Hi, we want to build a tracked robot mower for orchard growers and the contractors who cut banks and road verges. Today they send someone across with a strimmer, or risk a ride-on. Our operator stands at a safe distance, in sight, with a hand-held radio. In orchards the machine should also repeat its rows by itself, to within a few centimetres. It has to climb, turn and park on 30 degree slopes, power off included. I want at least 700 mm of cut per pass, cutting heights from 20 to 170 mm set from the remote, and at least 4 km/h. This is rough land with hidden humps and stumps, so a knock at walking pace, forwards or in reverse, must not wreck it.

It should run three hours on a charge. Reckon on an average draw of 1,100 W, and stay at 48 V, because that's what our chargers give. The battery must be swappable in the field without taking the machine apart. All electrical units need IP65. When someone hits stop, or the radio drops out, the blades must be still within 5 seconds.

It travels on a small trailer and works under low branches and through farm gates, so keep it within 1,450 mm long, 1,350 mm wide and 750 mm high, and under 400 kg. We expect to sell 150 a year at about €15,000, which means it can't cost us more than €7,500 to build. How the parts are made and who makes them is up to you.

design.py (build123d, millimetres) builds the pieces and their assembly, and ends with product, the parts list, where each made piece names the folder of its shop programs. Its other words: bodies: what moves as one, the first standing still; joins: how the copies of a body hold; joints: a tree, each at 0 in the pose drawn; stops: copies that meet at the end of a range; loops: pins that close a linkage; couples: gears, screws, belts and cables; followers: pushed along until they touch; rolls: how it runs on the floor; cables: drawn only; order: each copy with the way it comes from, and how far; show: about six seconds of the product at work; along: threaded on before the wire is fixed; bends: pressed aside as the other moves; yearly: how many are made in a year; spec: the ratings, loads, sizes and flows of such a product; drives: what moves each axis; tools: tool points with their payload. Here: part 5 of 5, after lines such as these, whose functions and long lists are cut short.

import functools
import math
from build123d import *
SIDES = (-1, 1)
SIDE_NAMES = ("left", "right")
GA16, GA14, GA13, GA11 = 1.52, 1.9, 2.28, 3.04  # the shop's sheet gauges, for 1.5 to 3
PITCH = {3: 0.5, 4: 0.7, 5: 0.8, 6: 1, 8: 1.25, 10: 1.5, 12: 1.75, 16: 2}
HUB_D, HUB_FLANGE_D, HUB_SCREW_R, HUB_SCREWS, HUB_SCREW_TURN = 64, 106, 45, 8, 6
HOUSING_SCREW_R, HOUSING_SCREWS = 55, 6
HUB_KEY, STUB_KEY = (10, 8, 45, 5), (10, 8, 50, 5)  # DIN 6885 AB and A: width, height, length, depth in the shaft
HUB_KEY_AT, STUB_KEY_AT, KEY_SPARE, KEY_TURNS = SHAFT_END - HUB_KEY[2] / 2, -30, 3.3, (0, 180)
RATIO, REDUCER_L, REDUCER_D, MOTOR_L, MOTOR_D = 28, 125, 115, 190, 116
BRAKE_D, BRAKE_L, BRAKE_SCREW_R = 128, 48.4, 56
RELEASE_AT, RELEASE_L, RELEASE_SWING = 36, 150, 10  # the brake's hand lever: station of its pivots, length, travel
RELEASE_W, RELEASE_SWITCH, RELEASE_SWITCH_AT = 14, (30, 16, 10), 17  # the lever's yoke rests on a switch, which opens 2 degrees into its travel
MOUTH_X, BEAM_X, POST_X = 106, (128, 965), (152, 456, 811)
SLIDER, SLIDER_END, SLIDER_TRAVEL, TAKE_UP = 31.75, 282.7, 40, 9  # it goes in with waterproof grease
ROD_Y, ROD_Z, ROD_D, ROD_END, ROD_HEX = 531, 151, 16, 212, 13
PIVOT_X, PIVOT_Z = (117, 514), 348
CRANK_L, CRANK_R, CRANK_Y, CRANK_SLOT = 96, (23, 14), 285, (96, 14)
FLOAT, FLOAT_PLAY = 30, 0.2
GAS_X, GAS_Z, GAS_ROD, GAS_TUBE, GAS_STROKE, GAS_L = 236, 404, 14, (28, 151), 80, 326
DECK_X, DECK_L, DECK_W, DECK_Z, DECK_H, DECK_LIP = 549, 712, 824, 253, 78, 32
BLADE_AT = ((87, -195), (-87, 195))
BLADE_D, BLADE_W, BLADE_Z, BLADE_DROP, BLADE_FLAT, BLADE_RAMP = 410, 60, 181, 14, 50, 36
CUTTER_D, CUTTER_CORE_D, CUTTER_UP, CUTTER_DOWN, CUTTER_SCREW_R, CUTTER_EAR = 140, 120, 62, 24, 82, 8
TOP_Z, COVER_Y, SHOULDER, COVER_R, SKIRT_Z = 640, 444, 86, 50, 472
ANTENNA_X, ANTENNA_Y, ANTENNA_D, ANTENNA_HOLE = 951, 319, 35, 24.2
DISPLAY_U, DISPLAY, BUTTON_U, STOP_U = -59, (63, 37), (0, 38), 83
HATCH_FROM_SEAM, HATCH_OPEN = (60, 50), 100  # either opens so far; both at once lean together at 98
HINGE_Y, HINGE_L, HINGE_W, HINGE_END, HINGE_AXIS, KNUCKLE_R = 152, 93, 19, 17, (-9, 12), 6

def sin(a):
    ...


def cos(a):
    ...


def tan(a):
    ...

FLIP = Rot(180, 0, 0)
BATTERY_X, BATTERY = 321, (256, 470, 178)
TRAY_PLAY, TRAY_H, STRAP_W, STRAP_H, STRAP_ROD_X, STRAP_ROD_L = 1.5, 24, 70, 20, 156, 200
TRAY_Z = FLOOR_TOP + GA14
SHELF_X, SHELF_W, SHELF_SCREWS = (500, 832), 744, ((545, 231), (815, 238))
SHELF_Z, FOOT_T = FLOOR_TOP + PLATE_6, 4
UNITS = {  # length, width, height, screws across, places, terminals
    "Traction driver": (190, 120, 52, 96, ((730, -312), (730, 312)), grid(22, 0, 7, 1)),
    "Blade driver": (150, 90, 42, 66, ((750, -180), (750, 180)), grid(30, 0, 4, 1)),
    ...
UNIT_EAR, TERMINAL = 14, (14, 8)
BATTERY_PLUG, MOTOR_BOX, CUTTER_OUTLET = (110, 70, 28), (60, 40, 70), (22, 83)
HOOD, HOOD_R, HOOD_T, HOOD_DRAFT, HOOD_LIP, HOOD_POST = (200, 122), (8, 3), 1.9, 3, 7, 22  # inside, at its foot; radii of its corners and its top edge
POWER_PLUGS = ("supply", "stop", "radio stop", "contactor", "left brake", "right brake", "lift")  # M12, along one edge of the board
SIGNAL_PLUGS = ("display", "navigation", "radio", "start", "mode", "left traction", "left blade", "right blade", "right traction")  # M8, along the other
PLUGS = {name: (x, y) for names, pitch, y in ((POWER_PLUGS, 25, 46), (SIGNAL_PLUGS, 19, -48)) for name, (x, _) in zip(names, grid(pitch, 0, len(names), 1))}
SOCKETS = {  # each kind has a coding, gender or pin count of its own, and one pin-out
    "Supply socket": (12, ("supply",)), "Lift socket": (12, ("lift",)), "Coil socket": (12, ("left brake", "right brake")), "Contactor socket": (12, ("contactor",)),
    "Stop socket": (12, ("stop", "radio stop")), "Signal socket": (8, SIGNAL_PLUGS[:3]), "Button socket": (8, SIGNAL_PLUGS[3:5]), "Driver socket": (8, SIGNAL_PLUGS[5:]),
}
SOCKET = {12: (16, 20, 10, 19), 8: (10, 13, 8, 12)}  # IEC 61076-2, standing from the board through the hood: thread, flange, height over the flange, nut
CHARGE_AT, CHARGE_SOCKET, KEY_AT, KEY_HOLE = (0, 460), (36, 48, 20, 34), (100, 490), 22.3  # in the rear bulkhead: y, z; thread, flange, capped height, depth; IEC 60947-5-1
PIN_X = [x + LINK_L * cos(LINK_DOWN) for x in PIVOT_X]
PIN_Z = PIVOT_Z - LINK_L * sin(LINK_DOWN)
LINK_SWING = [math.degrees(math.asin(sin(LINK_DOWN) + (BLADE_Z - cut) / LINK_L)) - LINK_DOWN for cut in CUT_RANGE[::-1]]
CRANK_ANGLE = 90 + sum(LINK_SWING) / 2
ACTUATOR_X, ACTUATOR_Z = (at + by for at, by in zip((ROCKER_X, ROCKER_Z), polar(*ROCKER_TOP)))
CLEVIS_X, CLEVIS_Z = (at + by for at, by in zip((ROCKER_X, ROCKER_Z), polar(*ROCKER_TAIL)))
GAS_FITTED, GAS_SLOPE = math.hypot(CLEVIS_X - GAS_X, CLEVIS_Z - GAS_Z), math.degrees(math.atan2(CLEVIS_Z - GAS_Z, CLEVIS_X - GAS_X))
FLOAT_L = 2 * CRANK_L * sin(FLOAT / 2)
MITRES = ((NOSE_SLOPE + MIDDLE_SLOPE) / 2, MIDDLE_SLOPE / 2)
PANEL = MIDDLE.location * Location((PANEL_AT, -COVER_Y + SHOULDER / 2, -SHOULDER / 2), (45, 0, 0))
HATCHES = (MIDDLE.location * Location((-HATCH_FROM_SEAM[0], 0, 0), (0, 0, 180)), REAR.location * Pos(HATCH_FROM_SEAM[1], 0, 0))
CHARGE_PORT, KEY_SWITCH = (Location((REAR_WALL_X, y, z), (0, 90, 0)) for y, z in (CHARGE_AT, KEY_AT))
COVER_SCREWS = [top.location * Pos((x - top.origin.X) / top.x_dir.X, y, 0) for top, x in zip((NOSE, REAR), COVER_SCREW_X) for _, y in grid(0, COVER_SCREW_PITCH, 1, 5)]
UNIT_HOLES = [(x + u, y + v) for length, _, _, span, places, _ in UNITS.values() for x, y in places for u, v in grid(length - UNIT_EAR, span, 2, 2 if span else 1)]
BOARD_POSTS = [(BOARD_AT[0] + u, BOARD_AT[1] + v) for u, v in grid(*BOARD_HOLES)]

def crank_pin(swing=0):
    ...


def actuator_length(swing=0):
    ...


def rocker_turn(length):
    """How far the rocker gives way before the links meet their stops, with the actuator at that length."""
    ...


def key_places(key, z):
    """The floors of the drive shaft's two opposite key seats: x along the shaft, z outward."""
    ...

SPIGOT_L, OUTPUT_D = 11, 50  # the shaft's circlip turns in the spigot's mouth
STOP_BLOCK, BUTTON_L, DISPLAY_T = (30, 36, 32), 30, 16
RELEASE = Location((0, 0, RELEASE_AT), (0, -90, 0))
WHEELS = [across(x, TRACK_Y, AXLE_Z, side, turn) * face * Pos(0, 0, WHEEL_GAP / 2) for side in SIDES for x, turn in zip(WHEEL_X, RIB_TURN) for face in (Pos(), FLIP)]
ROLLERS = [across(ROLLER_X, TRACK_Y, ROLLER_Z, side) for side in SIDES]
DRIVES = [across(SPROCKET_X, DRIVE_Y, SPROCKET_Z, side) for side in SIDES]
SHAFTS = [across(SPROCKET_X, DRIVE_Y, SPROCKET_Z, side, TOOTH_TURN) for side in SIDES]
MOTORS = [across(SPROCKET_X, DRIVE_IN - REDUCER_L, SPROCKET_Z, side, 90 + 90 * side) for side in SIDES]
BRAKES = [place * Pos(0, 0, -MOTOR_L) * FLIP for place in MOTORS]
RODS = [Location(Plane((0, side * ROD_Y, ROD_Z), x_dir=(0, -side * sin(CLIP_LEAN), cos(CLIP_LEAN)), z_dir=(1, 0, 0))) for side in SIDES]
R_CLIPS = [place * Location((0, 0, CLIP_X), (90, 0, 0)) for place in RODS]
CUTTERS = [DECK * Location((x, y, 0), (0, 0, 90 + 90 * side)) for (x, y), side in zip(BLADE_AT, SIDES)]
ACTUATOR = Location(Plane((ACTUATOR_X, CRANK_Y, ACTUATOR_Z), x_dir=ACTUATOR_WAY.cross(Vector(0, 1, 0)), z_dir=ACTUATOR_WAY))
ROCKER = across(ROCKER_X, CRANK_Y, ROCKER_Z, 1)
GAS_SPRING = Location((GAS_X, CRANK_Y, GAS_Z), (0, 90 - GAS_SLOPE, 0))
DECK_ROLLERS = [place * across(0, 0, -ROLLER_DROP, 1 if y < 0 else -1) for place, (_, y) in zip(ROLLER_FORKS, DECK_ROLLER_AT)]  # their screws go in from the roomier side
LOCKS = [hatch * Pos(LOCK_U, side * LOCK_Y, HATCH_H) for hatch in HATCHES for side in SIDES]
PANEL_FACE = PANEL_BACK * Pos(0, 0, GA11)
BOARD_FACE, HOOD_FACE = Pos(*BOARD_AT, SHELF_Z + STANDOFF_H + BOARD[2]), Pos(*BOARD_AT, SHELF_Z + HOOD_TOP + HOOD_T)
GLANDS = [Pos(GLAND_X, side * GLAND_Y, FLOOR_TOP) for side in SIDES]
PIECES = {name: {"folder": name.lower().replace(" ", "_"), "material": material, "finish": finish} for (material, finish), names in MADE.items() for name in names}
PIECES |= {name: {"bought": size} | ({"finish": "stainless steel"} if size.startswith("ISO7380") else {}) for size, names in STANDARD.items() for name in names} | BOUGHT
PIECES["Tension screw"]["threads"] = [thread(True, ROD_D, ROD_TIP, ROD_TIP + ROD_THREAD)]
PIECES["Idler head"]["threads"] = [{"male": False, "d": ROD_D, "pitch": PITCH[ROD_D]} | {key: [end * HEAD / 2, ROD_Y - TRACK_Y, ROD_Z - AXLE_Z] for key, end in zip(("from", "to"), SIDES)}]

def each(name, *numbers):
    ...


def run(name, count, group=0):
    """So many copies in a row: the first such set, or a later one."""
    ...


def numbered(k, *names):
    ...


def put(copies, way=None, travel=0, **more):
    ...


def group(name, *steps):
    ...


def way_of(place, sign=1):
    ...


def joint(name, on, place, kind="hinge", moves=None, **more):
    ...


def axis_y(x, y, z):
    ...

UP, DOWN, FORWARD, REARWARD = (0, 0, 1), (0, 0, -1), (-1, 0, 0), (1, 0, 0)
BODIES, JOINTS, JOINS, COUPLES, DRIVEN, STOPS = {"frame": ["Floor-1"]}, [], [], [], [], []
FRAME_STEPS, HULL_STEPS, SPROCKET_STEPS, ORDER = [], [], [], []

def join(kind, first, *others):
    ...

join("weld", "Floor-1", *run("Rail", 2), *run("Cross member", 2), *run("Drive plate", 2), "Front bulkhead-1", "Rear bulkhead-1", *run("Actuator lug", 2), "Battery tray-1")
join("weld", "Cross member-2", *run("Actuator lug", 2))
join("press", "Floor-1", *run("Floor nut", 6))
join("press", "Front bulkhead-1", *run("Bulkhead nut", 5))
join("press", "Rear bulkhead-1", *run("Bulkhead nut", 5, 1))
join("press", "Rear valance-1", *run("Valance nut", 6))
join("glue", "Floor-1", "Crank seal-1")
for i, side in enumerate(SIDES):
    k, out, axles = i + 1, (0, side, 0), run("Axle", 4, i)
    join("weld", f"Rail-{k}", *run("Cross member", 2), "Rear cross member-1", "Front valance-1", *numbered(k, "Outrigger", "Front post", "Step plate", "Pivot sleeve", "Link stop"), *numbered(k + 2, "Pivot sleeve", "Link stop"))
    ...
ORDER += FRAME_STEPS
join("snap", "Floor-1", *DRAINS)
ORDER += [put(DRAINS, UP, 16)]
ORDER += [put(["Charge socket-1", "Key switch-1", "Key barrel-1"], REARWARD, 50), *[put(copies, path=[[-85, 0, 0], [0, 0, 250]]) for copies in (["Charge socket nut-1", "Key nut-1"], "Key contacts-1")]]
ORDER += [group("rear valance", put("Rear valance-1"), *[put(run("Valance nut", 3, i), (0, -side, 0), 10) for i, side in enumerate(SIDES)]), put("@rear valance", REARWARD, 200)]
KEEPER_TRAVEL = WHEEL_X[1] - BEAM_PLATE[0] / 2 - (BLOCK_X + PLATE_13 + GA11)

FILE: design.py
# Each side: hull side, tensioner, wheels, carrier roller and drive
for i, (side, name) in enumerate(zip(SIDES, SIDE_NAMES)):
    k, out, inward, hull, axles = i + 1, (0, side, 0), (0, -side, 0), f"{name.title()} hull side-1", run("Axle", 4, i)
    join("press", hull, *run("Hull side nut", 2, i))
    join("crimp", f"Rail-{k}", *run("Rail nut", 3, i), f"Front valance nut-{k}")
    ORDER += [put([f"Front valance screw-{k}", *run("Valance screw", 3, i), *run("Boss screw", 2, i)], out, 20), put(run("Rail nut", 3, i), out, 20)]
    HULL_STEPS += [group(f"{name} hull side", put(hull), put(run("Hull side nut", 2, i), inward, 10)), put(f"@{name} hull side", UP, 220),
                   put(run("Hull screw", 3, i), out, 20), put(f"Tab screw-{k}", FORWARD, 12)]

    slide, screw, sprocket, rotor, roller = (f"{name} {part}" for part in ("tensioner", "tension screw", "sprocket", "rotor", "carrier roller"))
    BODIES[slide] = [*numbered(k, "Slider", "Idler head"), f"Axle-{4 * i + 1}"]
    keeper, clip, pulled = f"{name} lock plate", f"{name} spring clip", -Plane(RODS[i]).x_dir
    BODIES[screw], BODIES[keeper], BODIES[clip] = numbered(k, "Tension screw"), numbered(k, "Lock plate"), numbered(k, "Spring clip")
    JOINTS += [joint(slide, "frame", RODS[i], "slide", range=[-TAKE_UP, SLIDER_TRAVEL]),  # forward as the track stretches, back to take it off
               joint(screw, "frame", RODS[i], range=[-360 * way / PITCH[ROD_D] for way in (SLIDER_TRAVEL, -TAKE_UP)], after={clip: 70, keeper: 30}, holds_by=numbered(k, "Lock plate", "Tension screw")),
               joint(clip, "frame", R_CLIPS[i] * Rot(0, -90, 0), "slide", range=[0, 70], comes_out=True, holds_by=numbered(k, "Spring clip", "Tension screw")),
               joint(keeper, "frame", RODS[i], "slide", range=[0, KEEPER_TRAVEL], after={clip: 70}, lifts_off=True)]  # off the hexagon, it only rests astride the beam
    COUPLES += [{"follows": slide, "drive": screw, "ratio": -PITCH[ROD_D] / 360, "between": numbered(k, "Idler head", "Tension screw")}]
    STOPS += [{"joint": slide, "at": SLIDER_TRAVEL, "between": [f"Slider-{k}", axles[1]]}, {"joint": keeper, "at": KEEPER_TRAVEL, "between": [f"Lock plate-{k}", f"Beam plate-{6 * i + 1}"]}]
    ORDER += [group(slide, put(f"Idler head-{k}"), put(f"Axle-{4 * i + 1}", out, 90), put(f"Slider-{k}", REARWARD, 20), put(f"Tension screw-{k}", REARWARD, 300)), put(f"@{slide}", FORWARD, 200),
              put(f"Lock plate-{k}", REARWARD, 15), put(f"Spring clip-{k}", pulled, 70)]

    for w in range(8 * i, 8 * i + 8):
        n, wheel, way = w + 1, f"{name} wheel {w % 8 // 2 + 1} {('outer', 'inner')[w % 2]}", way_of(WHEELS[w])
        BODIES[wheel] = numbered(n, "Wheel", "Wheel bearing outer", "Wheel cap", "Wheel circlip")
        if w % 8 < 2:
            BODIES[slide] += numbered(n, "Wheel bearing inner", "Axle circlip")
        JOINTS += [joint(wheel, slide if w % 8 < 2 else "frame", axis_y(*WHEELS[w].position))]
        COUPLES += [{"follows": wheel, "drive": sprocket, "between": [f"Wheel-{n}", f"Sprocket-{k}"], "belt": f"Track-{k}"}]
        join("press", f"Wheel-{n}", f"Wheel bearing outer-{n}")
        join("snap", f"Wheel-{n}", f"Wheel circlip-{n}")
        join("snap", f"Axle-{w // 2 + 1}", f"Axle circlip-{n}")
        ORDER += [group(wheel, put(f"Wheel-{n}"), put(numbered(n, "Wheel bearing outer", "Wheel bearing inner"), way, 35)), put(f"@{wheel}", way, 30),
                  put(f"Axle circlip-{n}", way, 20), put(f"Wheel cap-{n}", way, 20), put(f"Wheel circlip-{n}", way, 10)]

    BODIES[roller] = [f"Carrier roller-{k}", *run("Roller bearing outer", 2, i)]
    JOINTS += [joint(roller, "frame", axis_y(*ROLLERS[i].position))]
    COUPLES += [{"follows": roller, "drive": sprocket, "between": numbered(k, "Carrier roller", "Sprocket"), "belt": f"Track-{k}"}]
    join("press", f"Carrier roller-{k}", *run("Roller bearing outer", 2, i))
    ORDER += [group(roller, put(f"Carrier roller-{k}"), put(numbered(2 * k, "Roller bearing outer", "Roller bearing inner"), inward, 12), put(f"Roller spacer-{k}", out, 25),
                    put(numbered(2 * k - 1, "Roller bearing outer", "Roller bearing inner"), out, 12)), put(f"@{roller}", out, 35), put(f"Roller washer-{k}", out, 10), put(f"Roller screw-{k}", out, 15)]

    BODIES[sprocket] = numbered(k, "Sprocket", "Sprocket hub", "Hub cap", "Hub screw", "Drive shaft", "Drive circlip", "Reducer output") \
        + run("Sprocket screw", HUB_SCREWS, i) + [copy for part in ("Hub key", "Reducer key", "Drive bearing inner") for copy in run(part, 2, i)]
    BODIES[rotor] = numbered(k, "Drive rotor", "Reducer input", "Brake disc")
    JOINTS += [joint(part, "frame", axis_y(*DRIVES[i].position)) for part in (sprocket, rotor)]
    BODIES[f"{name} brake release"] = numbered(k, "Brake lever")  # under the rear hatch; with both latched, the machine can be pushed or towed, and with either it cannot be driven
    JOINTS += [joint(f"{name} brake release", "frame", BRAKES[i] * RELEASE, range=[0, RELEASE_SWING], holds_by=numbered(k, "Brake", "Brake lever"))]
    COUPLES += [{"follows": rotor, "drive": sprocket, "ratio": RATIO, "between": numbered(k, "Reducer input", "Reducer output"), "unit": True}]
    # 6.4 N m x 28 x 0.95 = 170 N m, of which a 30 degree slope asks 127; the brake holds 448. The pack's 51.2 V give 3200 rpm, so 114 rpm here, and 11 teeth of 72 make that 5.4 km/h
    DRIVEN += [{"joint": sprocket, "by": numbered(k, "Drive motor", "Drive rotor"), "rated": 170, "peak": 340, "speed": 685, "brake": True}]
    join("press", f"Bearing housing-{k}", *run("Drive bearing outer", 2, i), f"Shaft seal-{k}")
    join("press", f"Drive shaft-{k}", *run("Drive bearing inner", 2, i), f"Sprocket hub-{k}")
    join("snap", f"Drive shaft-{k}", f"Drive circlip-{k}")
    keys = [put(numbered(n, "Hub key", "Reducer key"), way_of(SHAFTS[i] * seat), 10) for n, seat in enumerate(key_places(HUB_KEY, HUB_KEY_AT), 2 * i + 1)]
    ORDER += [group(f"{name} gear motor", put(numbered(k, "Reducer case", "Reducer output", "Reducer input")), put(numbered(k, "Drive motor", "Drive rotor"), inward, 50),
                    put(run("Motor screw", 4, i), inward, 30), put(numbered(k, "Brake", "Brake disc", "Brake lever", "Release switch"), inward, 35), put(run("Brake screw", 3, i), inward, 65)),
              put(f"@{name} gear motor", path=[[0, -side * (SPIGOT_L + 1), 0], [0, 0, 300]]),
              group(f"{name} shaft unit", put(f"Bearing housing-{k}"), put(numbered(2 * k - 1, "Drive bearing outer", "Drive bearing inner"), inward, 20),
                    put(numbered(2 * k, "Drive bearing outer", "Drive bearing inner"), out, 30), put(f"Drive shaft-{k}", out, 160), put(f"Drive circlip-{k}", inward, 70),
                    put(f"Shaft seal-{k}", out, 65), *keys),
              put(f"@{name} shaft unit", out, 70), put(run("Housing screw", HOUSING_SCREWS, i), out, 35)]
    SPROCKET_STEPS += [put(f"Sprocket hub-{k}", out, 55), put(f"Sprocket-{k}", out, 45), put(run("Sprocket screw", HUB_SCREWS, i), out, 35),
                       put(f"Hub cap-{k}", out, 10), put(f"Hub screw-{k}", out, 40)]

# The lift
CRANK_WAY = Vector(cos(CRANK_ANGLE), 0, sin(CRANK_ANGLE))
for j, arm in enumerate(("front arm", "rear arm")):
    BODIES[arm] = [f"Cross shaft-{j + 1}", *run("Lift link", 2, j), *run("Link bush", 2, j), *run("Pivot pin", 2, j)] + ["Lift crank-1"] * (j == 0)
    JOINTS += [joint(arm, "frame", axis_y(PIVOT_X[j], 0, PIVOT_Z), range=LINK_SWING)]
    join("weld", f"Cross shaft-{j + 1}", *run("Lift link", 2, j), *["Lift crank-1"] * (j == 0))
    steps = [put(f"Cross shaft-{j + 1}"), *[put("Lift crank-1", (0, 1, 0), 80)] * (j == 0)]
    pins = []
    for i, side in enumerate(SIDES):
        n = 2 * j + i + 1
        join("press", f"Lift link-{n}", f"Link bush-{n}")
        join("press", f"Pivot sleeve-{n}", *each("Pivot bush", 2 * n - 1, 2 * n))
        steps.insert(1 + (j == 0), put(f"Lift link-{n}", (0, side, 0), 25))
        steps += [put(f"Link bush-{n}", (0, -side, 0), 12)]
        ORDER += [put(f"Pivot bush-{2 * n - 1}", (0, side, 0), 15), put(f"Pivot bush-{2 * n}", path=[[0, -70 * side, 0], [0, 0, -300]])]
        pins += [put(f"Pivot pin-{n}", (0, side, 0), 70)]
    ORDER += [group(arm, *steps), put(f"@{arm}", path=[list(CRANK_WAY * -56), *([[0, 0, -45], [25, 0, -25], [0, 0, -250]] if j == 0 else [[0, 0, -300]])]), *pins]
    STOPS += [{"joint": arm, "at": LINK_SWING[1], "between": numbered(2 * j + 1, "Lift link", "Link stop")}]
BODIES["actuator"], BODIES["actuator rod"] = ["Actuator-1"], ["Actuator rod-1", "Actuator pin-2", "Actuator nut-2"]
STROKE = [actuator_length(swing) - actuator_length() for swing in LINK_SWING[::-1]]

CRANK_PIN = Location(Plane((crank_pin()[0], CRANK_Y, crank_pin()[1]), z_dir=(sin(CRANK_ANGLE - FLOAT / 2), 0, -cos(CRANK_ANGLE - FLOAT / 2))))
JOINTS += [joint("float", "front arm", CRANK_PIN, "turn-slide", "actuator rod", about=[0, 1, 0], range={"slide": [0, FLOAT_L], "turn": [-LINK_SWING[1] - 3, 3 - LINK_SWING[0]]}, after={"lift": STROKE[0]}),
           joint("lift", "actuator rod", ACTUATOR * FLIP, "slide", "actuator", range=STROKE),
           joint("deck", "front arm", axis_y(PIN_X[0], 0, PIN_Z), range=[-swing for swing in LINK_SWING[::-1]])]
STOPS += [{"joint": "float.slide", "at": 0, "between": ["Actuator pin-2", "Lift crank-1"]}]
FOLLOWERS = [{"joint": "float.slide", "between": ["Actuator pin-2", "Lift crank-1"], "toward": -1}]  # the deck's weight presses the slot's end onto the pin, with 1250 N at most
DRIVEN += [{"joint": "lift", "by": ["Actuator-1", "Actuator rod-1"], "rated": 3500, "peak": 3500, "speed": 10, "brake": True}]  # it has no brake: its screw locks itself

# The rocker leaves its stop at 1800 N on the actuator, and bears 2600 N at the end of its swing, which covers the actuator's whole stroke. The gas spring then lifts the deck back
RELIEF, SPRING = rocker_turn(actuator_length(LINK_SWING[0])), ["Gas spring-1", "Gas spring rod-1"]
BODIES["rocker"] = ["Rocker-1", "Rocker hub-1", *run("Rocker bush", 2), "Actuator pin-1", "Actuator nut-1"]
BODIES["gas spring"], BODIES["gas spring rod"] = ["Gas spring-1"], ["Gas spring rod-1", "Clevis pin-1", "Clevis circlip-1"]
JOINTS += [joint("rocker", "frame", ROCKER, range=[0, RELIEF], after={"lift": STROKE[1]}, holds_by=SPRING),
           joint("gas spring", "frame", axis_y(GAS_X, CRANK_Y, GAS_Z), range=[-1, 4]),
           joint("gas spring rod", "gas spring", GAS_SPRING * FLIP, "slide", range=[0, GAS_STROKE - GAS_L + GAS_FITTED])]
STOPS += [{"joint": "rocker", "at": 0, "between": ["Rocker-1", "Rocker pin-3"]}, {"joint": "rocker", "at": RELIEF, "between": ["Lift link-1", "Link stop-1"]}]
FOLLOWERS += [{"joint": "rocker", "between": ["Rocker-1", "Rocker pin-3"], "toward": -1}]
LOOPS = [{"between": ["rocker", "actuator"], "at": [ACTUATOR_X, CRANK_Y, ACTUATOR_Z], "axis": [0, 1, 0]}, {"between": ["deck", "rear arm"], "at": [PIN_X[1], 0, PIN_Z], "axis": [0, 1, 0]},
         {"between": ["rocker", "gas spring rod"], "at": [CLEVIS_X, CRANK_Y, CLEVIS_Z], "axis": [0, 1, 0]}]
join("weld", "Rocker-1", "Rocker hub-1")
join("press", "Rocker hub-1", *run("Rocker bush", 2))
join("snap", "Clevis pin-1", "Clevis circlip-1")
RIGHT, LEFT = (0, 1, 0), (0, -1, 0)
ORDER += [group("rocker", put("Rocker-1"), put("Rocker hub-1", RIGHT, 30), put("Rocker bush-1", RIGHT, 15), put("Rocker bush-2", LEFT, 15), put(SPRING, FORWARD, 60),
                put("Clevis pin-1", RIGHT, 30), put("Clevis circlip-1", LEFT, 10)),
          put("@rocker", UP, 200), put(run("Eye spacer", 2), UP, 40),
          put(run("Rocker pin", 3), path=[[0, 70, 0], [0, 0, 200]]), put(run("Rocker nut", 3), path=[[0, -17, 0], [0, 0, 200]])]  # a lever on the rocker presses the spring in by 3 for the stop pin
ORDER += [put("Crank seal-1", CRANK_WAY, 110), put(["Actuator-1", "Actuator rod-1"], path=[[0, 0, 60], [80, 0, 0], [0, 0, 200]]),
          put(run("Actuator pin", 2), path=[[0, 50, 0], [0, 0, 40], [80, 0, 0], [0, 0, 200]]), put(run("Actuator nut", 2), path=[[0, -20, 0], [0, 0, 40], [80, 0, 0], [0, 0, 200]]),
          put(run("Cable gland", 2), UP, 20), put(run("Gland nut", 2), DOWN, 370), *HULL_STEPS]

# The deck
WALLS, FORKS = numbered(1, "Chamber wall", "Inlet wall", "Short chamber wall", "Short inlet wall"), run("Roller fork", len(DECK_ROLLERS))
BODIES["deck"] = ["Deck shell-1", *WALLS, *FORKS, *run("Deck lug", 4), *run("Deck screw", 4), *run("Link pin", 4), *run("Link nut", 4), *run("Blade motor screw", 8), *run("Curtain screw", 10), *run("Curtain nut", 10)] \
    + [copy for k in (1, 2) for copy in numbered(k, "Motor doubler", "Deck cross tube", "Deck side tube", "Blade motor", "Curtain", "Curtain strip")]
join("weld", "Deck shell-1", *run("Motor doubler", 2), *WALLS, *FORKS)
join("weld", "Chamber wall-1", "Short chamber wall-1")
join("weld", "Inlet wall-1", "Short inlet wall-1")
DECK_STEPS = [put("Deck shell-1"), put(run("Motor doubler", 2) + WALLS[:2] + FORKS, DOWN, 90), put(WALLS[2:], DOWN, 90),
              group("deck frame", put("Deck cross tube-1"), put(run("Deck side tube", 2), UP, 30), put("Deck cross tube-2", UP, 30), put(run("Deck lug", 4), UP, 30)),
              put("@deck frame", UP, 30), put(run("Deck screw", 4), DOWN, 25)]
for i, name in enumerate(SIDE_NAMES):
    k, blade, end = i + 1, f"{name} blade", (SIDES[i], 0, 0)
    join("weld", f"Deck cross tube-{k}", *run("Deck side tube", 2), *run("Deck lug", 2, i))
    BODIES[blade] = numbered(k, "Blade rotor", "Blade hub", "Blade", "Blade centre washer", "Blade centre screw") + run("Blade washer", 2, i) + run("Blade screw", 2, i)
    JOINTS += [joint(blade, "deck", CUTTERS[i])]
    # Without coil power the brake unit loads the motor with 6 N m at 3000 rpm, which stops its 0.02 kg m2 in 3.3 s
    DRIVEN += [{"joint": blade, "by": numbered(k, "Blade motor", "Blade rotor"), "rated": 4.8, "peak": 10, "speed": 18000}]
    DECK_STEPS += [put(numbered(k, "Blade motor", "Blade rotor"), UP, 70), put(run("Blade motor screw", 4, i), UP, 25), put(f"Blade hub-{k}", DOWN, 35), put(f"Blade-{k}", DOWN, 20),
                   put([f"Blade centre washer-{k}", *run("Blade washer", 2, i)], DOWN, 20), put([f"Blade centre screw-{k}", *run("Blade screw", 2, i)], DOWN, 30),
                   put(f"Curtain-{k}", end, 10), put(f"Curtain strip-{k}", end, 10), put(run("Curtain screw", 5, i), end, 25), put(run("Curtain nut", 5, i), path=[[-14 * SIDES[i], 0, 0], [0, 0, -70]])]
# On its rollers, with a drag of 0.1, the deck rises over a hump with 380 N of push at a cut of 50, 740 N at 100 and 1500 N at 150
for k, place in enumerate(DECK_ROLLERS, 1):
    roller, head = f"deck roller {k}", Plane(place).z_dir
    BODIES[roller] = [f"Deck roller-{k}"]
    BODIES["deck"] += numbered(k, "Deck roller pin", "Deck roller nut")
    JOINTS += [joint(roller, "deck", axis_y(*place.position))]
    DECK_STEPS += [put(f"Deck roller-{k}", DOWN, 80), put(f"Deck roller pin-{k}", path=[list(head * 68), [0, 0, -60]]), put(f"Deck roller nut-{k}", path=[list(head * -17), [0, 0, -60]])]
ORDER += [group("deck", *DECK_STEPS), put("@deck", DOWN, 350)]
for i, side in enumerate(SIDES):
    ORDER += [put(each("Link pin", i + 1, i + 3), (0, side, 0), 50)]
    ORDER += [put(f"Link nut-{2 * j + i + 1}", path=[[0, -20 * side, 0], [POST_X[0] - PIN_X[j], 0, 0], [0, 0, -320]]) for j in (1, 0)]

# Electrics
BOARD_SOCKETS = [copy for name, (_, plugs) in SOCKETS.items() for copy in run(name, len(plugs))]
join("solder", "Controller board-1", *BOARD_SOCKETS)
BODIES["key switch"] = ["Key barrel-1"]
JOINTS += [joint("key switch", "frame", KEY_SWITCH, range=[-90, 0], holds_by=["Key switch-1", "Key barrel-1"])]
join("glue", "Electronics plate-1", "Hood gasket-1")
ORDER += [put("Electronics plate-1", UP, 300), put(run("Plate screw", 4), UP, 20),
          put([copy for name, size in UNITS.items() for copy in run(name, len(size[4]))], UP, 300), put(run("Unit screw", len(UNIT_HOLES)), UP, 15), put(run("Standoff", len(BOARD_POSTS)), UP, 10),
          group("board", put("Controller board-1"), put(BOARD_SOCKETS, UP, 10)), put("@board", UP, 300), put(run("Hood post", len(BOARD_POSTS)), UP, 10), put("Hood gasket-1", UP, 300),
          put("Board hood-1", UP, 300), put(run("Large socket nut", len(POWER_PLUGS)) + run("Small socket nut", len(SIGNAL_PLUGS)), UP, 15),
          put(run("Hood washer", len(BOARD_POSTS)), UP, 10), put(run("Hood screw", len(BOARD_POSTS)), UP, 10),
          put(run("Strap rod", 2), UP, 15), put(run("Rod nut", 2), UP, STRAP_ROD_L), put("Battery-1", UP, 260), put("Battery strap-1", UP, 40), put(run("Strap washer", 2), UP, 25), put(run("Wing nut", 2), UP, 25)]

# The cover: TIG welded and dressed, then powder coated
join("weld", "Cover nose-1", "Cover middle-1", "Nose panel-1")
join("weld", "Cover rear-1", "Cover middle-1", "Tail panel-1", *run("Hatch rim", 2, 1))
join("weld", "Cover middle-1", *run("Hatch rim", 2))
join("press", "Cover middle-1", *run("Panel nut", 6))
join("glue", "Control panel-1", "Display-1")
join("glue", "Cover middle-1", "Panel gasket-1", "Front seam tape-1", "Rear seam tape-1")
join("glue", "Cover nose-1", "Front seam tape-1")
join("glue", "Cover rear-1", "Rear seam tape-1")
FACE, BACK = way_of(PANEL), way_of(PANEL, -1)
COVER_STEPS = [put("Cover middle-1"), put("Cover nose-1", FORWARD, 30), put("Cover rear-1", REARWARD, 30), put(["Nose panel-1", "Tail panel-1"], DOWN, 150), put(each("Hatch rim", 1, 3), UP, 20), put(each("Hatch rim", 2, 4), UP, 20)]
for k, (side, name) in enumerate(zip(SIDES, SIDE_NAMES), 1):
    top, skirt = f"{name.title()} fender top-1", f"{name.title()} fender skirt-1"
    join("weld", top, skirt, "Cover nose-1", "Cover middle-1")
    join("weld", f"Fender rib-{k}", top, "Cover middle-1")
    COVER_STEPS += [group(f"{name} fender", put(top), put(skirt, DOWN, 30), put(f"Fender rib-{k}", DOWN, 90)), put(f"@{name} fender", (0, side, 0), 30)]
COVER_STEPS += [put(f"{name} seam tape-1", (sin(mitre), 0, -cos(mitre)), 200) for name, mitre in zip(("Front", "Rear"), MITRES)]
COVER_STEPS += [put(run("Panel nut", 6), BACK, 8), put("Panel gasket-1", FACE, 10), put(run("Blanking plug", 2) + run("Antenna seal", 2), UP, 10), put(run("Antenna", 2), UP, 30), put(run("Antenna nut", 2), DOWN, 25),
                group("panel", put("Control panel-1"), put("Display-1", BACK, 10), *[put(numbered(k, "Button body", "Button"), FACE, 35) for k in (1, 2)], put(["Stop body-1", "Stop head-1"], FACE, 50),
                      put([*run("Button nut", 2), "Stop nut-1"], BACK, 45), put("Stop contacts-1", BACK, 15)),
                put("@panel", FACE, 50), put(run("Panel screw", 6), FACE, 12)]
for k, name in enumerate(("start button", "mode button"), 1):
    BODIES[name] = [f"Button-{k}"]
    JOINTS += [joint(name, "frame", PANEL_FACE * Pos(BUTTON_U[k - 1], 0, 0) * FLIP, "slide", range=[0, 2.5], holds_by=numbered(k, "Button body", "Button"))]
BODIES["stop button"] = ["Stop head-1"]
JOINTS += [joint("stop button", "frame", PANEL_FACE * Pos(STOP_U, 0, 0) * FLIP, "slide", range=[0, 5], holds_by=["Stop body-1", "Stop head-1"])]
for j, (name, place) in enumerate(zip(("front hatch", "rear hatch"), HATCHES)):
    k, up, down, locks = j + 1, way_of(place), way_of(place, -1), [f"{name} lock {n}" for n in (1, 2)]
    BODIES[name] = numbered(k, "Hatch", "Hatch gasket") + run("Leaf screw", 4, j) + [copy for part in ("Hinge leaf", "Lock barrel", "Lock nut") for copy in run(part, 2, j)]
    JOINTS += [joint(name, "frame", place * Location((HINGE_AXIS[0], 0, HINGE_AXIS[1]), (90, 0, 0)), range=[0, HATCH_OPEN], after={lock: 90 for lock in locks}, holds_by=numbered(2 * k, "Hinge base", "Hinge leaf"))]
    STOPS += [{"joint": name, "at": HATCH_OPEN, "between": numbered(2 * k, "Hinge leaf", "Hinge base")}]
    join("glue", f"Hatch-{k}", f"Hatch gasket-{k}")
    steps = [put(f"Hatch-{k}")]
    for n, lock in enumerate(locks, 2 * j + 1):
        BODIES[lock] = numbered(n, "Lock plug", "Lock cam")
        JOINTS += [joint(lock, name, LOCKS[n - 1], range=[0, 90], holds_by=numbered(n, "Lock barrel", "Lock plug"))]
        steps += [put(numbered(n, "Lock barrel", "Lock plug"), up, 40), put(f"Lock nut-{n}", down, 30), put(f"Lock cam-{n}", down, 10),
                  put(numbered(n, "Hinge base", "Hinge leaf"), list(-Plane(place).x_dir), 15)]
    steps += [put(run("Leaf screw", 4, j), list(Plane(place).x_dir), 12), put(f"Hatch gasket-{k}", down, 25)]
    COVER_STEPS += [group(name, *steps), put(f"@{name}", path=[list(Plane(place).x_dir * -13), list(Plane(place).z_dir * 50)]), put(f"Hinge doubler-{k}", down, 15), put(run("Hinge screw", 4, j), down, 15)]
ORDER += [group("cover", *COVER_STEPS), put("@cover", UP, 350)]
for j in range(2):
    ORDER += [put(run(part, 5, j), way_of(COVER_SCREWS[5 * j]), 15) for part in ("Cover washer", "Cover screw")] + [put(run("Skirt screw", 2, j), path=[[0, 14 * SIDES[j], 0], [0, 0, -25], [0, 160 * SIDES[j], 0]])]
ORDER += [*SPROCKET_STEPS, put(run("Track", 2), in_place="wound")]  # each is endless, and is levered on with its idler drawn back


def cable(d, finish, *corners, bodies=("frame",)):
    """A cable along straight runs between the corners, bent at 3.3 diameters; its first corners lie on the first bodies."""
    points, through = [Vector(c) for c in corners], []
    ways = [(b - a).normalized() for a, b in zip(points, points[1:])]
    for k, (point, come, go) in enumerate(zip(points, ways[:1] + ways, ways + ways[-1:])):
        setback, body = 3.3 * d * tan(come.get_angle(go) / 2), bodies[min(k, len(bodies) - 1)]
        ends = [(point - come * setback, come), (point + go * setback, go)] if setback > 1 else [(point, go)]
        through += [[body, [round(v, 2) for v in p], [round(v, 4) for v in way]] for p, way in ends]
    return {"d": d, "finish": f"{finish} rubber", "through": through}


def terminal(name, n, copy=0):
    (x, y), (u, v) = UNITS[name][4][copy], UNITS[name][5][n]
    return x + u, y + v, SHELF_Z + UNITS[name][2] + TERMINAL[1]


def plug(name):
    return tuple((BOARD_FACE * Pos(*PLUGS[name], HOOD_POST + SOCKET[12 if name in POWER_PLUGS else 8][2])).position)


def down_to(end, z):
    """The last two corners of a cable that runs at the height z and drops onto a terminal."""
    return (end[0], end[1], z), end


def arch(d, finish, start, end, z):
    return cable(d, finish, *down_to(start, z)[::-1], *down_to(end, z))


def behind_panel(u, depth, z):
    start, way = PANEL_FACE * Pos(u, 0, -depth), -Plane(PANEL).z_dir
    corner = start.position + way * ((z - start.position.Z) / way.Z)
    return start.position, corner, (SHELF_X[0] + 60, corner.Y + 40, z)


# 48 V, 208 A, and 408 A for 10 s: battery (250 A, 420 A for 10 s), isolator, main fuse (250 A), contactor, fuse block and minus bus bar (300 A each); 70 mm2.
# From the fuse block, 80 A and 16 mm2 to each traction driver (60 A, 120 A peak); 50 A and 10 mm2 to each blade driver (40 A, 80 A peak).
# 58.4 V, 40 A from an outside charger: charge socket, 50 A fuse, main fuse, battery; 10 mm2.
# 24 V, 20 A: the converter, fed from behind the main fuse through a 15 A fuse, to the controller board, where it opens any of the blade fuses: 10 A at the inlet, and behind that
# 7.5 A for the lift actuator (5 A), 4 A for the stop rail, 2 A for display, navigation computer, modem and radio receiver (0.5 A), and 2 A for the regulator.
# The key switch, in series with the charge socket's pilot contact, turns the converter on: with the key off or the charger plugged in, all is dead and braked.
# 24 V, 3.1 A, the stop rail, through the first contacts of the stop button and of the radio receiver's stop relays in series: on a 2 A fuse each, the coils of the contactor with both blade brake units (0.6 A)
# and of each track brake (1.25 A), with low-side switches that the controller reads back, and 22 V clamps, so that the brakes close in 0.05 s; and the coils of the lift's feed relay and its two reversing relays.
# 5 V, 0.5 A: the board's regulator, for its controller and watchdog, the actuator's potentiometer and the buttons. A controller that hangs is reset within 0.3 s, which opens all its switches.
# 5 V, 0.1 A, the drivers' enable line: through a switch of the controller's, the second contacts of the stop button and of the stop relays, and the release switches of both track brakes, all in series.
# Each traction driver has three phase leads (16 mm2) and a cable for Hall sensors and encoder to its motor.
# Each blade driver has one cable with phases (6 mm2) and Hall sensors to its brake unit, and on from there through a floor gland to its motor.
# Drivers, navigation computer, radio receiver and display share one CAN bus, with a TVS array at each of its two rows of sockets. The antennas' GNSS leads go to the navigation computer; the left one's second lead to the radio receiver, the right one's to the modem.
PACK = Vector(BATTERY_X + BATTERY[0] / 2, BATTERY_PLUG[0], TRAY_Z + BATTERY[2] + BATTERY_PLUG[2] / 2)
CABLES = [cable(15, colour, PACK + (0, v, 0), PACK + (50, v, 0), *down_to(end, PACK.Z)) for colour, v, end in (("red", 15, terminal("Main fuse", 0)), ("black", -15, terminal("Bus bar", 0)))]
CABLES += [arch(15, "red", terminal("Main fuse", 1), terminal("Contactor", 1), 500), arch(15, "red", terminal("Contactor", 0), terminal("Fuse block", 0), 546),
           arch(6, "red", terminal("Main fuse", 1), terminal("Control fuse", 1), 444), arch(4, "red", terminal("Control fuse", 0), terminal("Converter", 0), 436), arch(4, "black", terminal("Bus bar", 5), terminal("Converter", 1), 462),
           arch(7, "grey", terminal("Converter", 3), plug("supply"), 460), arch(5, "grey", terminal("Contactor", 2), plug("contactor"), 470),
           arch(5, "grey", terminal("Contactor", 2), terminal("Blade brake", 1, 1), 466), arch(5, "grey", terminal("Blade brake", 1, 1), terminal("Blade brake", 1, 0), 452),
           arch(5, "grey", terminal("Radio receiver", 1), plug("radio"), 452), arch(5, "grey", terminal("Radio receiver", 2), plug("radio stop"), 506),
           arch(5, "grey", terminal("RTK receiver", 3), plug("navigation"), 460),
           arch(5, "grey", terminal("RTK receiver", 2), terminal("Correction modem", 1), 440), arch(7, "red", terminal("Main fuse", 1), terminal("Charge fuse", 1), 452)]
INLET, KEY_BACK = (CHARGE_PORT * Pos(0, 0, -CHARGE_SOCKET[3])).position, (KEY_SWITCH * Pos(0, 0, -13 - STOP_BLOCK[2])).position
CABLES += [cable(7, colour, INLET + (0, v, 0), (870, v, INLET.Z), (870, v, z), *down_to(end, z)) for colour, v, z, end in (("red", 7, 590, terminal("Charge fuse", 0)), ("black", -7, 560, terminal("Bus bar", 6)))]
CABLES += [cable(4, "grey", KEY_BACK, KEY_BACK - (14, 0, 0), (KEY_BACK.X - 14, KEY_BACK.Y, z), *end) for z, end in
           ((550, down_to(terminal("Converter", 2), 550)), (530, [(KEY_BACK.X - 14, 0, 530), (KEY_BACK.X - 14, 0, INLET.Z + 11), INLET + (0, 0, 11)]))]
for i, (side, name) in enumerate(zip(SIDES, SIDE_NAMES)):
    box = MOTORS[i] * Pos(0, MOTOR_D / 2 + 20, -MOTOR_L / 2)
    front, gland, outlet = box.position - (MOTOR_BOX[0] / 2, 0, 0), GLANDS[1 - i].position, (CUTTERS[i] * Pos(0, CUTTER_OUTLET[1], CUTTER_UP / 2)).position
    for pole, (bar, colour) in enumerate((("Fuse block", "red"), ("Bus bar", "black"))):
        CABLES += [arch(8, colour, terminal(bar, 1 + i), terminal("Traction driver", pole, i), 520 + 9 * pole), arch(7, colour, terminal(bar, 3 + i), terminal("Blade driver", 1 + pole, i), 476 + 9 * pole)]
    for n, (d, colour) in enumerate(((8, "yellow"), (8, "green"), (8, "blue"), (5, "grey"))):
        end = front + (0, side * 16 * (n - 1.5), 0)
        CABLES += [cable(d, colour, end, end - (40, 0, 0), *down_to(terminal("Traction driver", 3 + n, i), end.Z))]
    # The loop over the deck leaves 150 of slack at the lowest cut
    loop = [(outlet.X, -215, outlet.Z), (outlet.X + 82, -215, 300)] if side > 0 else [(outlet.X, outlet.Y + 50, outlet.Z), (outlet.X + 64, -10, outlet.Z + 6), (outlet.X + 64, 140, outlet.Z + 14), (gland.X, 140, 305)]
    CABLES += [arch(5, "grey", terminal("Traction driver", 2, i), plug(f"{name} traction"), 498), arch(5, "grey", terminal("Blade driver", 3, i), plug(f"{name} blade"), 462),
               arch(5, "grey", tuple((BRAKES[i] * Pos(0, -BRAKE_D / 2 - RELEASE_SWITCH[1], RELEASE_SWITCH_AT + RELEASE_SWITCH[2] / 2)).position), plug(f"{name} brake"), 550),
               cable(12, "black", outlet, *loop, (gland.X, gland.Y, 305), (gland.X, gland.Y, 480), *down_to(terminal("Blade brake", 0, 1 - i), 480), bodies=("deck", "frame")),
               arch(12, "black", terminal("Blade brake", 2, i), terminal("Blade driver", 0, i), 484),
               cable(3, "black", *down_to((ANTENNA_X, side * ANTENNA_Y, TOP_Z - 22), 580)[::-1], *down_to(terminal("RTK receiver", i), 580)),
               cable(3, "black", *down_to((ANTENNA_X, side * (ANTENNA_Y + 6), TOP_Z - 22), 574)[::-1], *down_to(terminal(("Radio receiver", "Correction modem")[i], 0), 574))]
CABLES += [cable(5, "grey", *behind_panel(u, depth, z), *down_to(plug(name), z)) for name, u, depth, z in
           (("display", DISPLAY_U, GA11 + DISPLAY_T, 492), ("start", BUTTON_U[0], BUTTON_L, 508), ("mode", BUTTON_U[1], BUTTON_L, 514), ("stop", STOP_U, 13 + STOP_BLOCK[2], 540))]
LIFT_OUTLET = [(ACTUATOR * Pos(-50, 0, w)).position for w in (18, -30)]  # the cable leaves in a loop, for the rocker's swing
CABLES += [cable(7, "grey", *LIFT_OUTLET, (SHELF_X[0], 170, 570), (SHELF_X[0] + 120, 120, 570), *down_to(plug("lift"), 570), bodies=("actuator", "actuator", "frame"))]

product = {
    "name": "Tracked robotic slope mower",
    "yearly": 150,
    "pieces": PIECES,
    "bodies": BODIES,
    "joins": JOINS,
    "joints": JOINTS,
    "stops": STOPS,
    "loops": LOOPS,
    "couples": COUPLES,
    "followers": FOLLOWERS,
    "bends": [numbered(k, "Spring clip", "Tension screw") for k in (1, 2)] + [["Crank seal-1", "Lift crank-1"]],
    "drives": DRIVEN,
    "rolls": {"along": list(FORWARD), "wheels": [["left wheel 4 outer", "Wheel-7"]], "driven_by": "left wheel 4 outer"},
    "cables": CABLES,
    "tools": [{"on": f"Blade-{k}", "at": [DECK_X + x, y, BLADE_Z], "payload_kg": 0} for k, (x, y) in enumerate(BLADE_AT, 1)],
    "order": ORDER,
    "show": [{"move": {"lift": STROKE[0] * 0.7}, "seconds": 1.5},
             {"move": {"left sprocket": -450, "right sprocket": -450, "left blade": -3600, "right blade": -3600}, "seconds": 3, "steady": True},
             {"move": {"lift": 0}, "seconds": 1.5}],
    "spec": {"size": [1280, 1200, 666], "grams": 350000, "volts": 48, "watts": 1100, "ip": 65, "run_hours": 3,
             # 170 N m on a pitch radius of 126 pulls the track with 1350 N; with its tension, the track presses the idler back with 3000 N
             "loads": [{"joint": f"{name} sprocket", "newton_metres": 170} for name in SIDE_NAMES] + [{"on": "Idler head-1", "newtons": 3000, "way": list(REARWARD)}]},
}
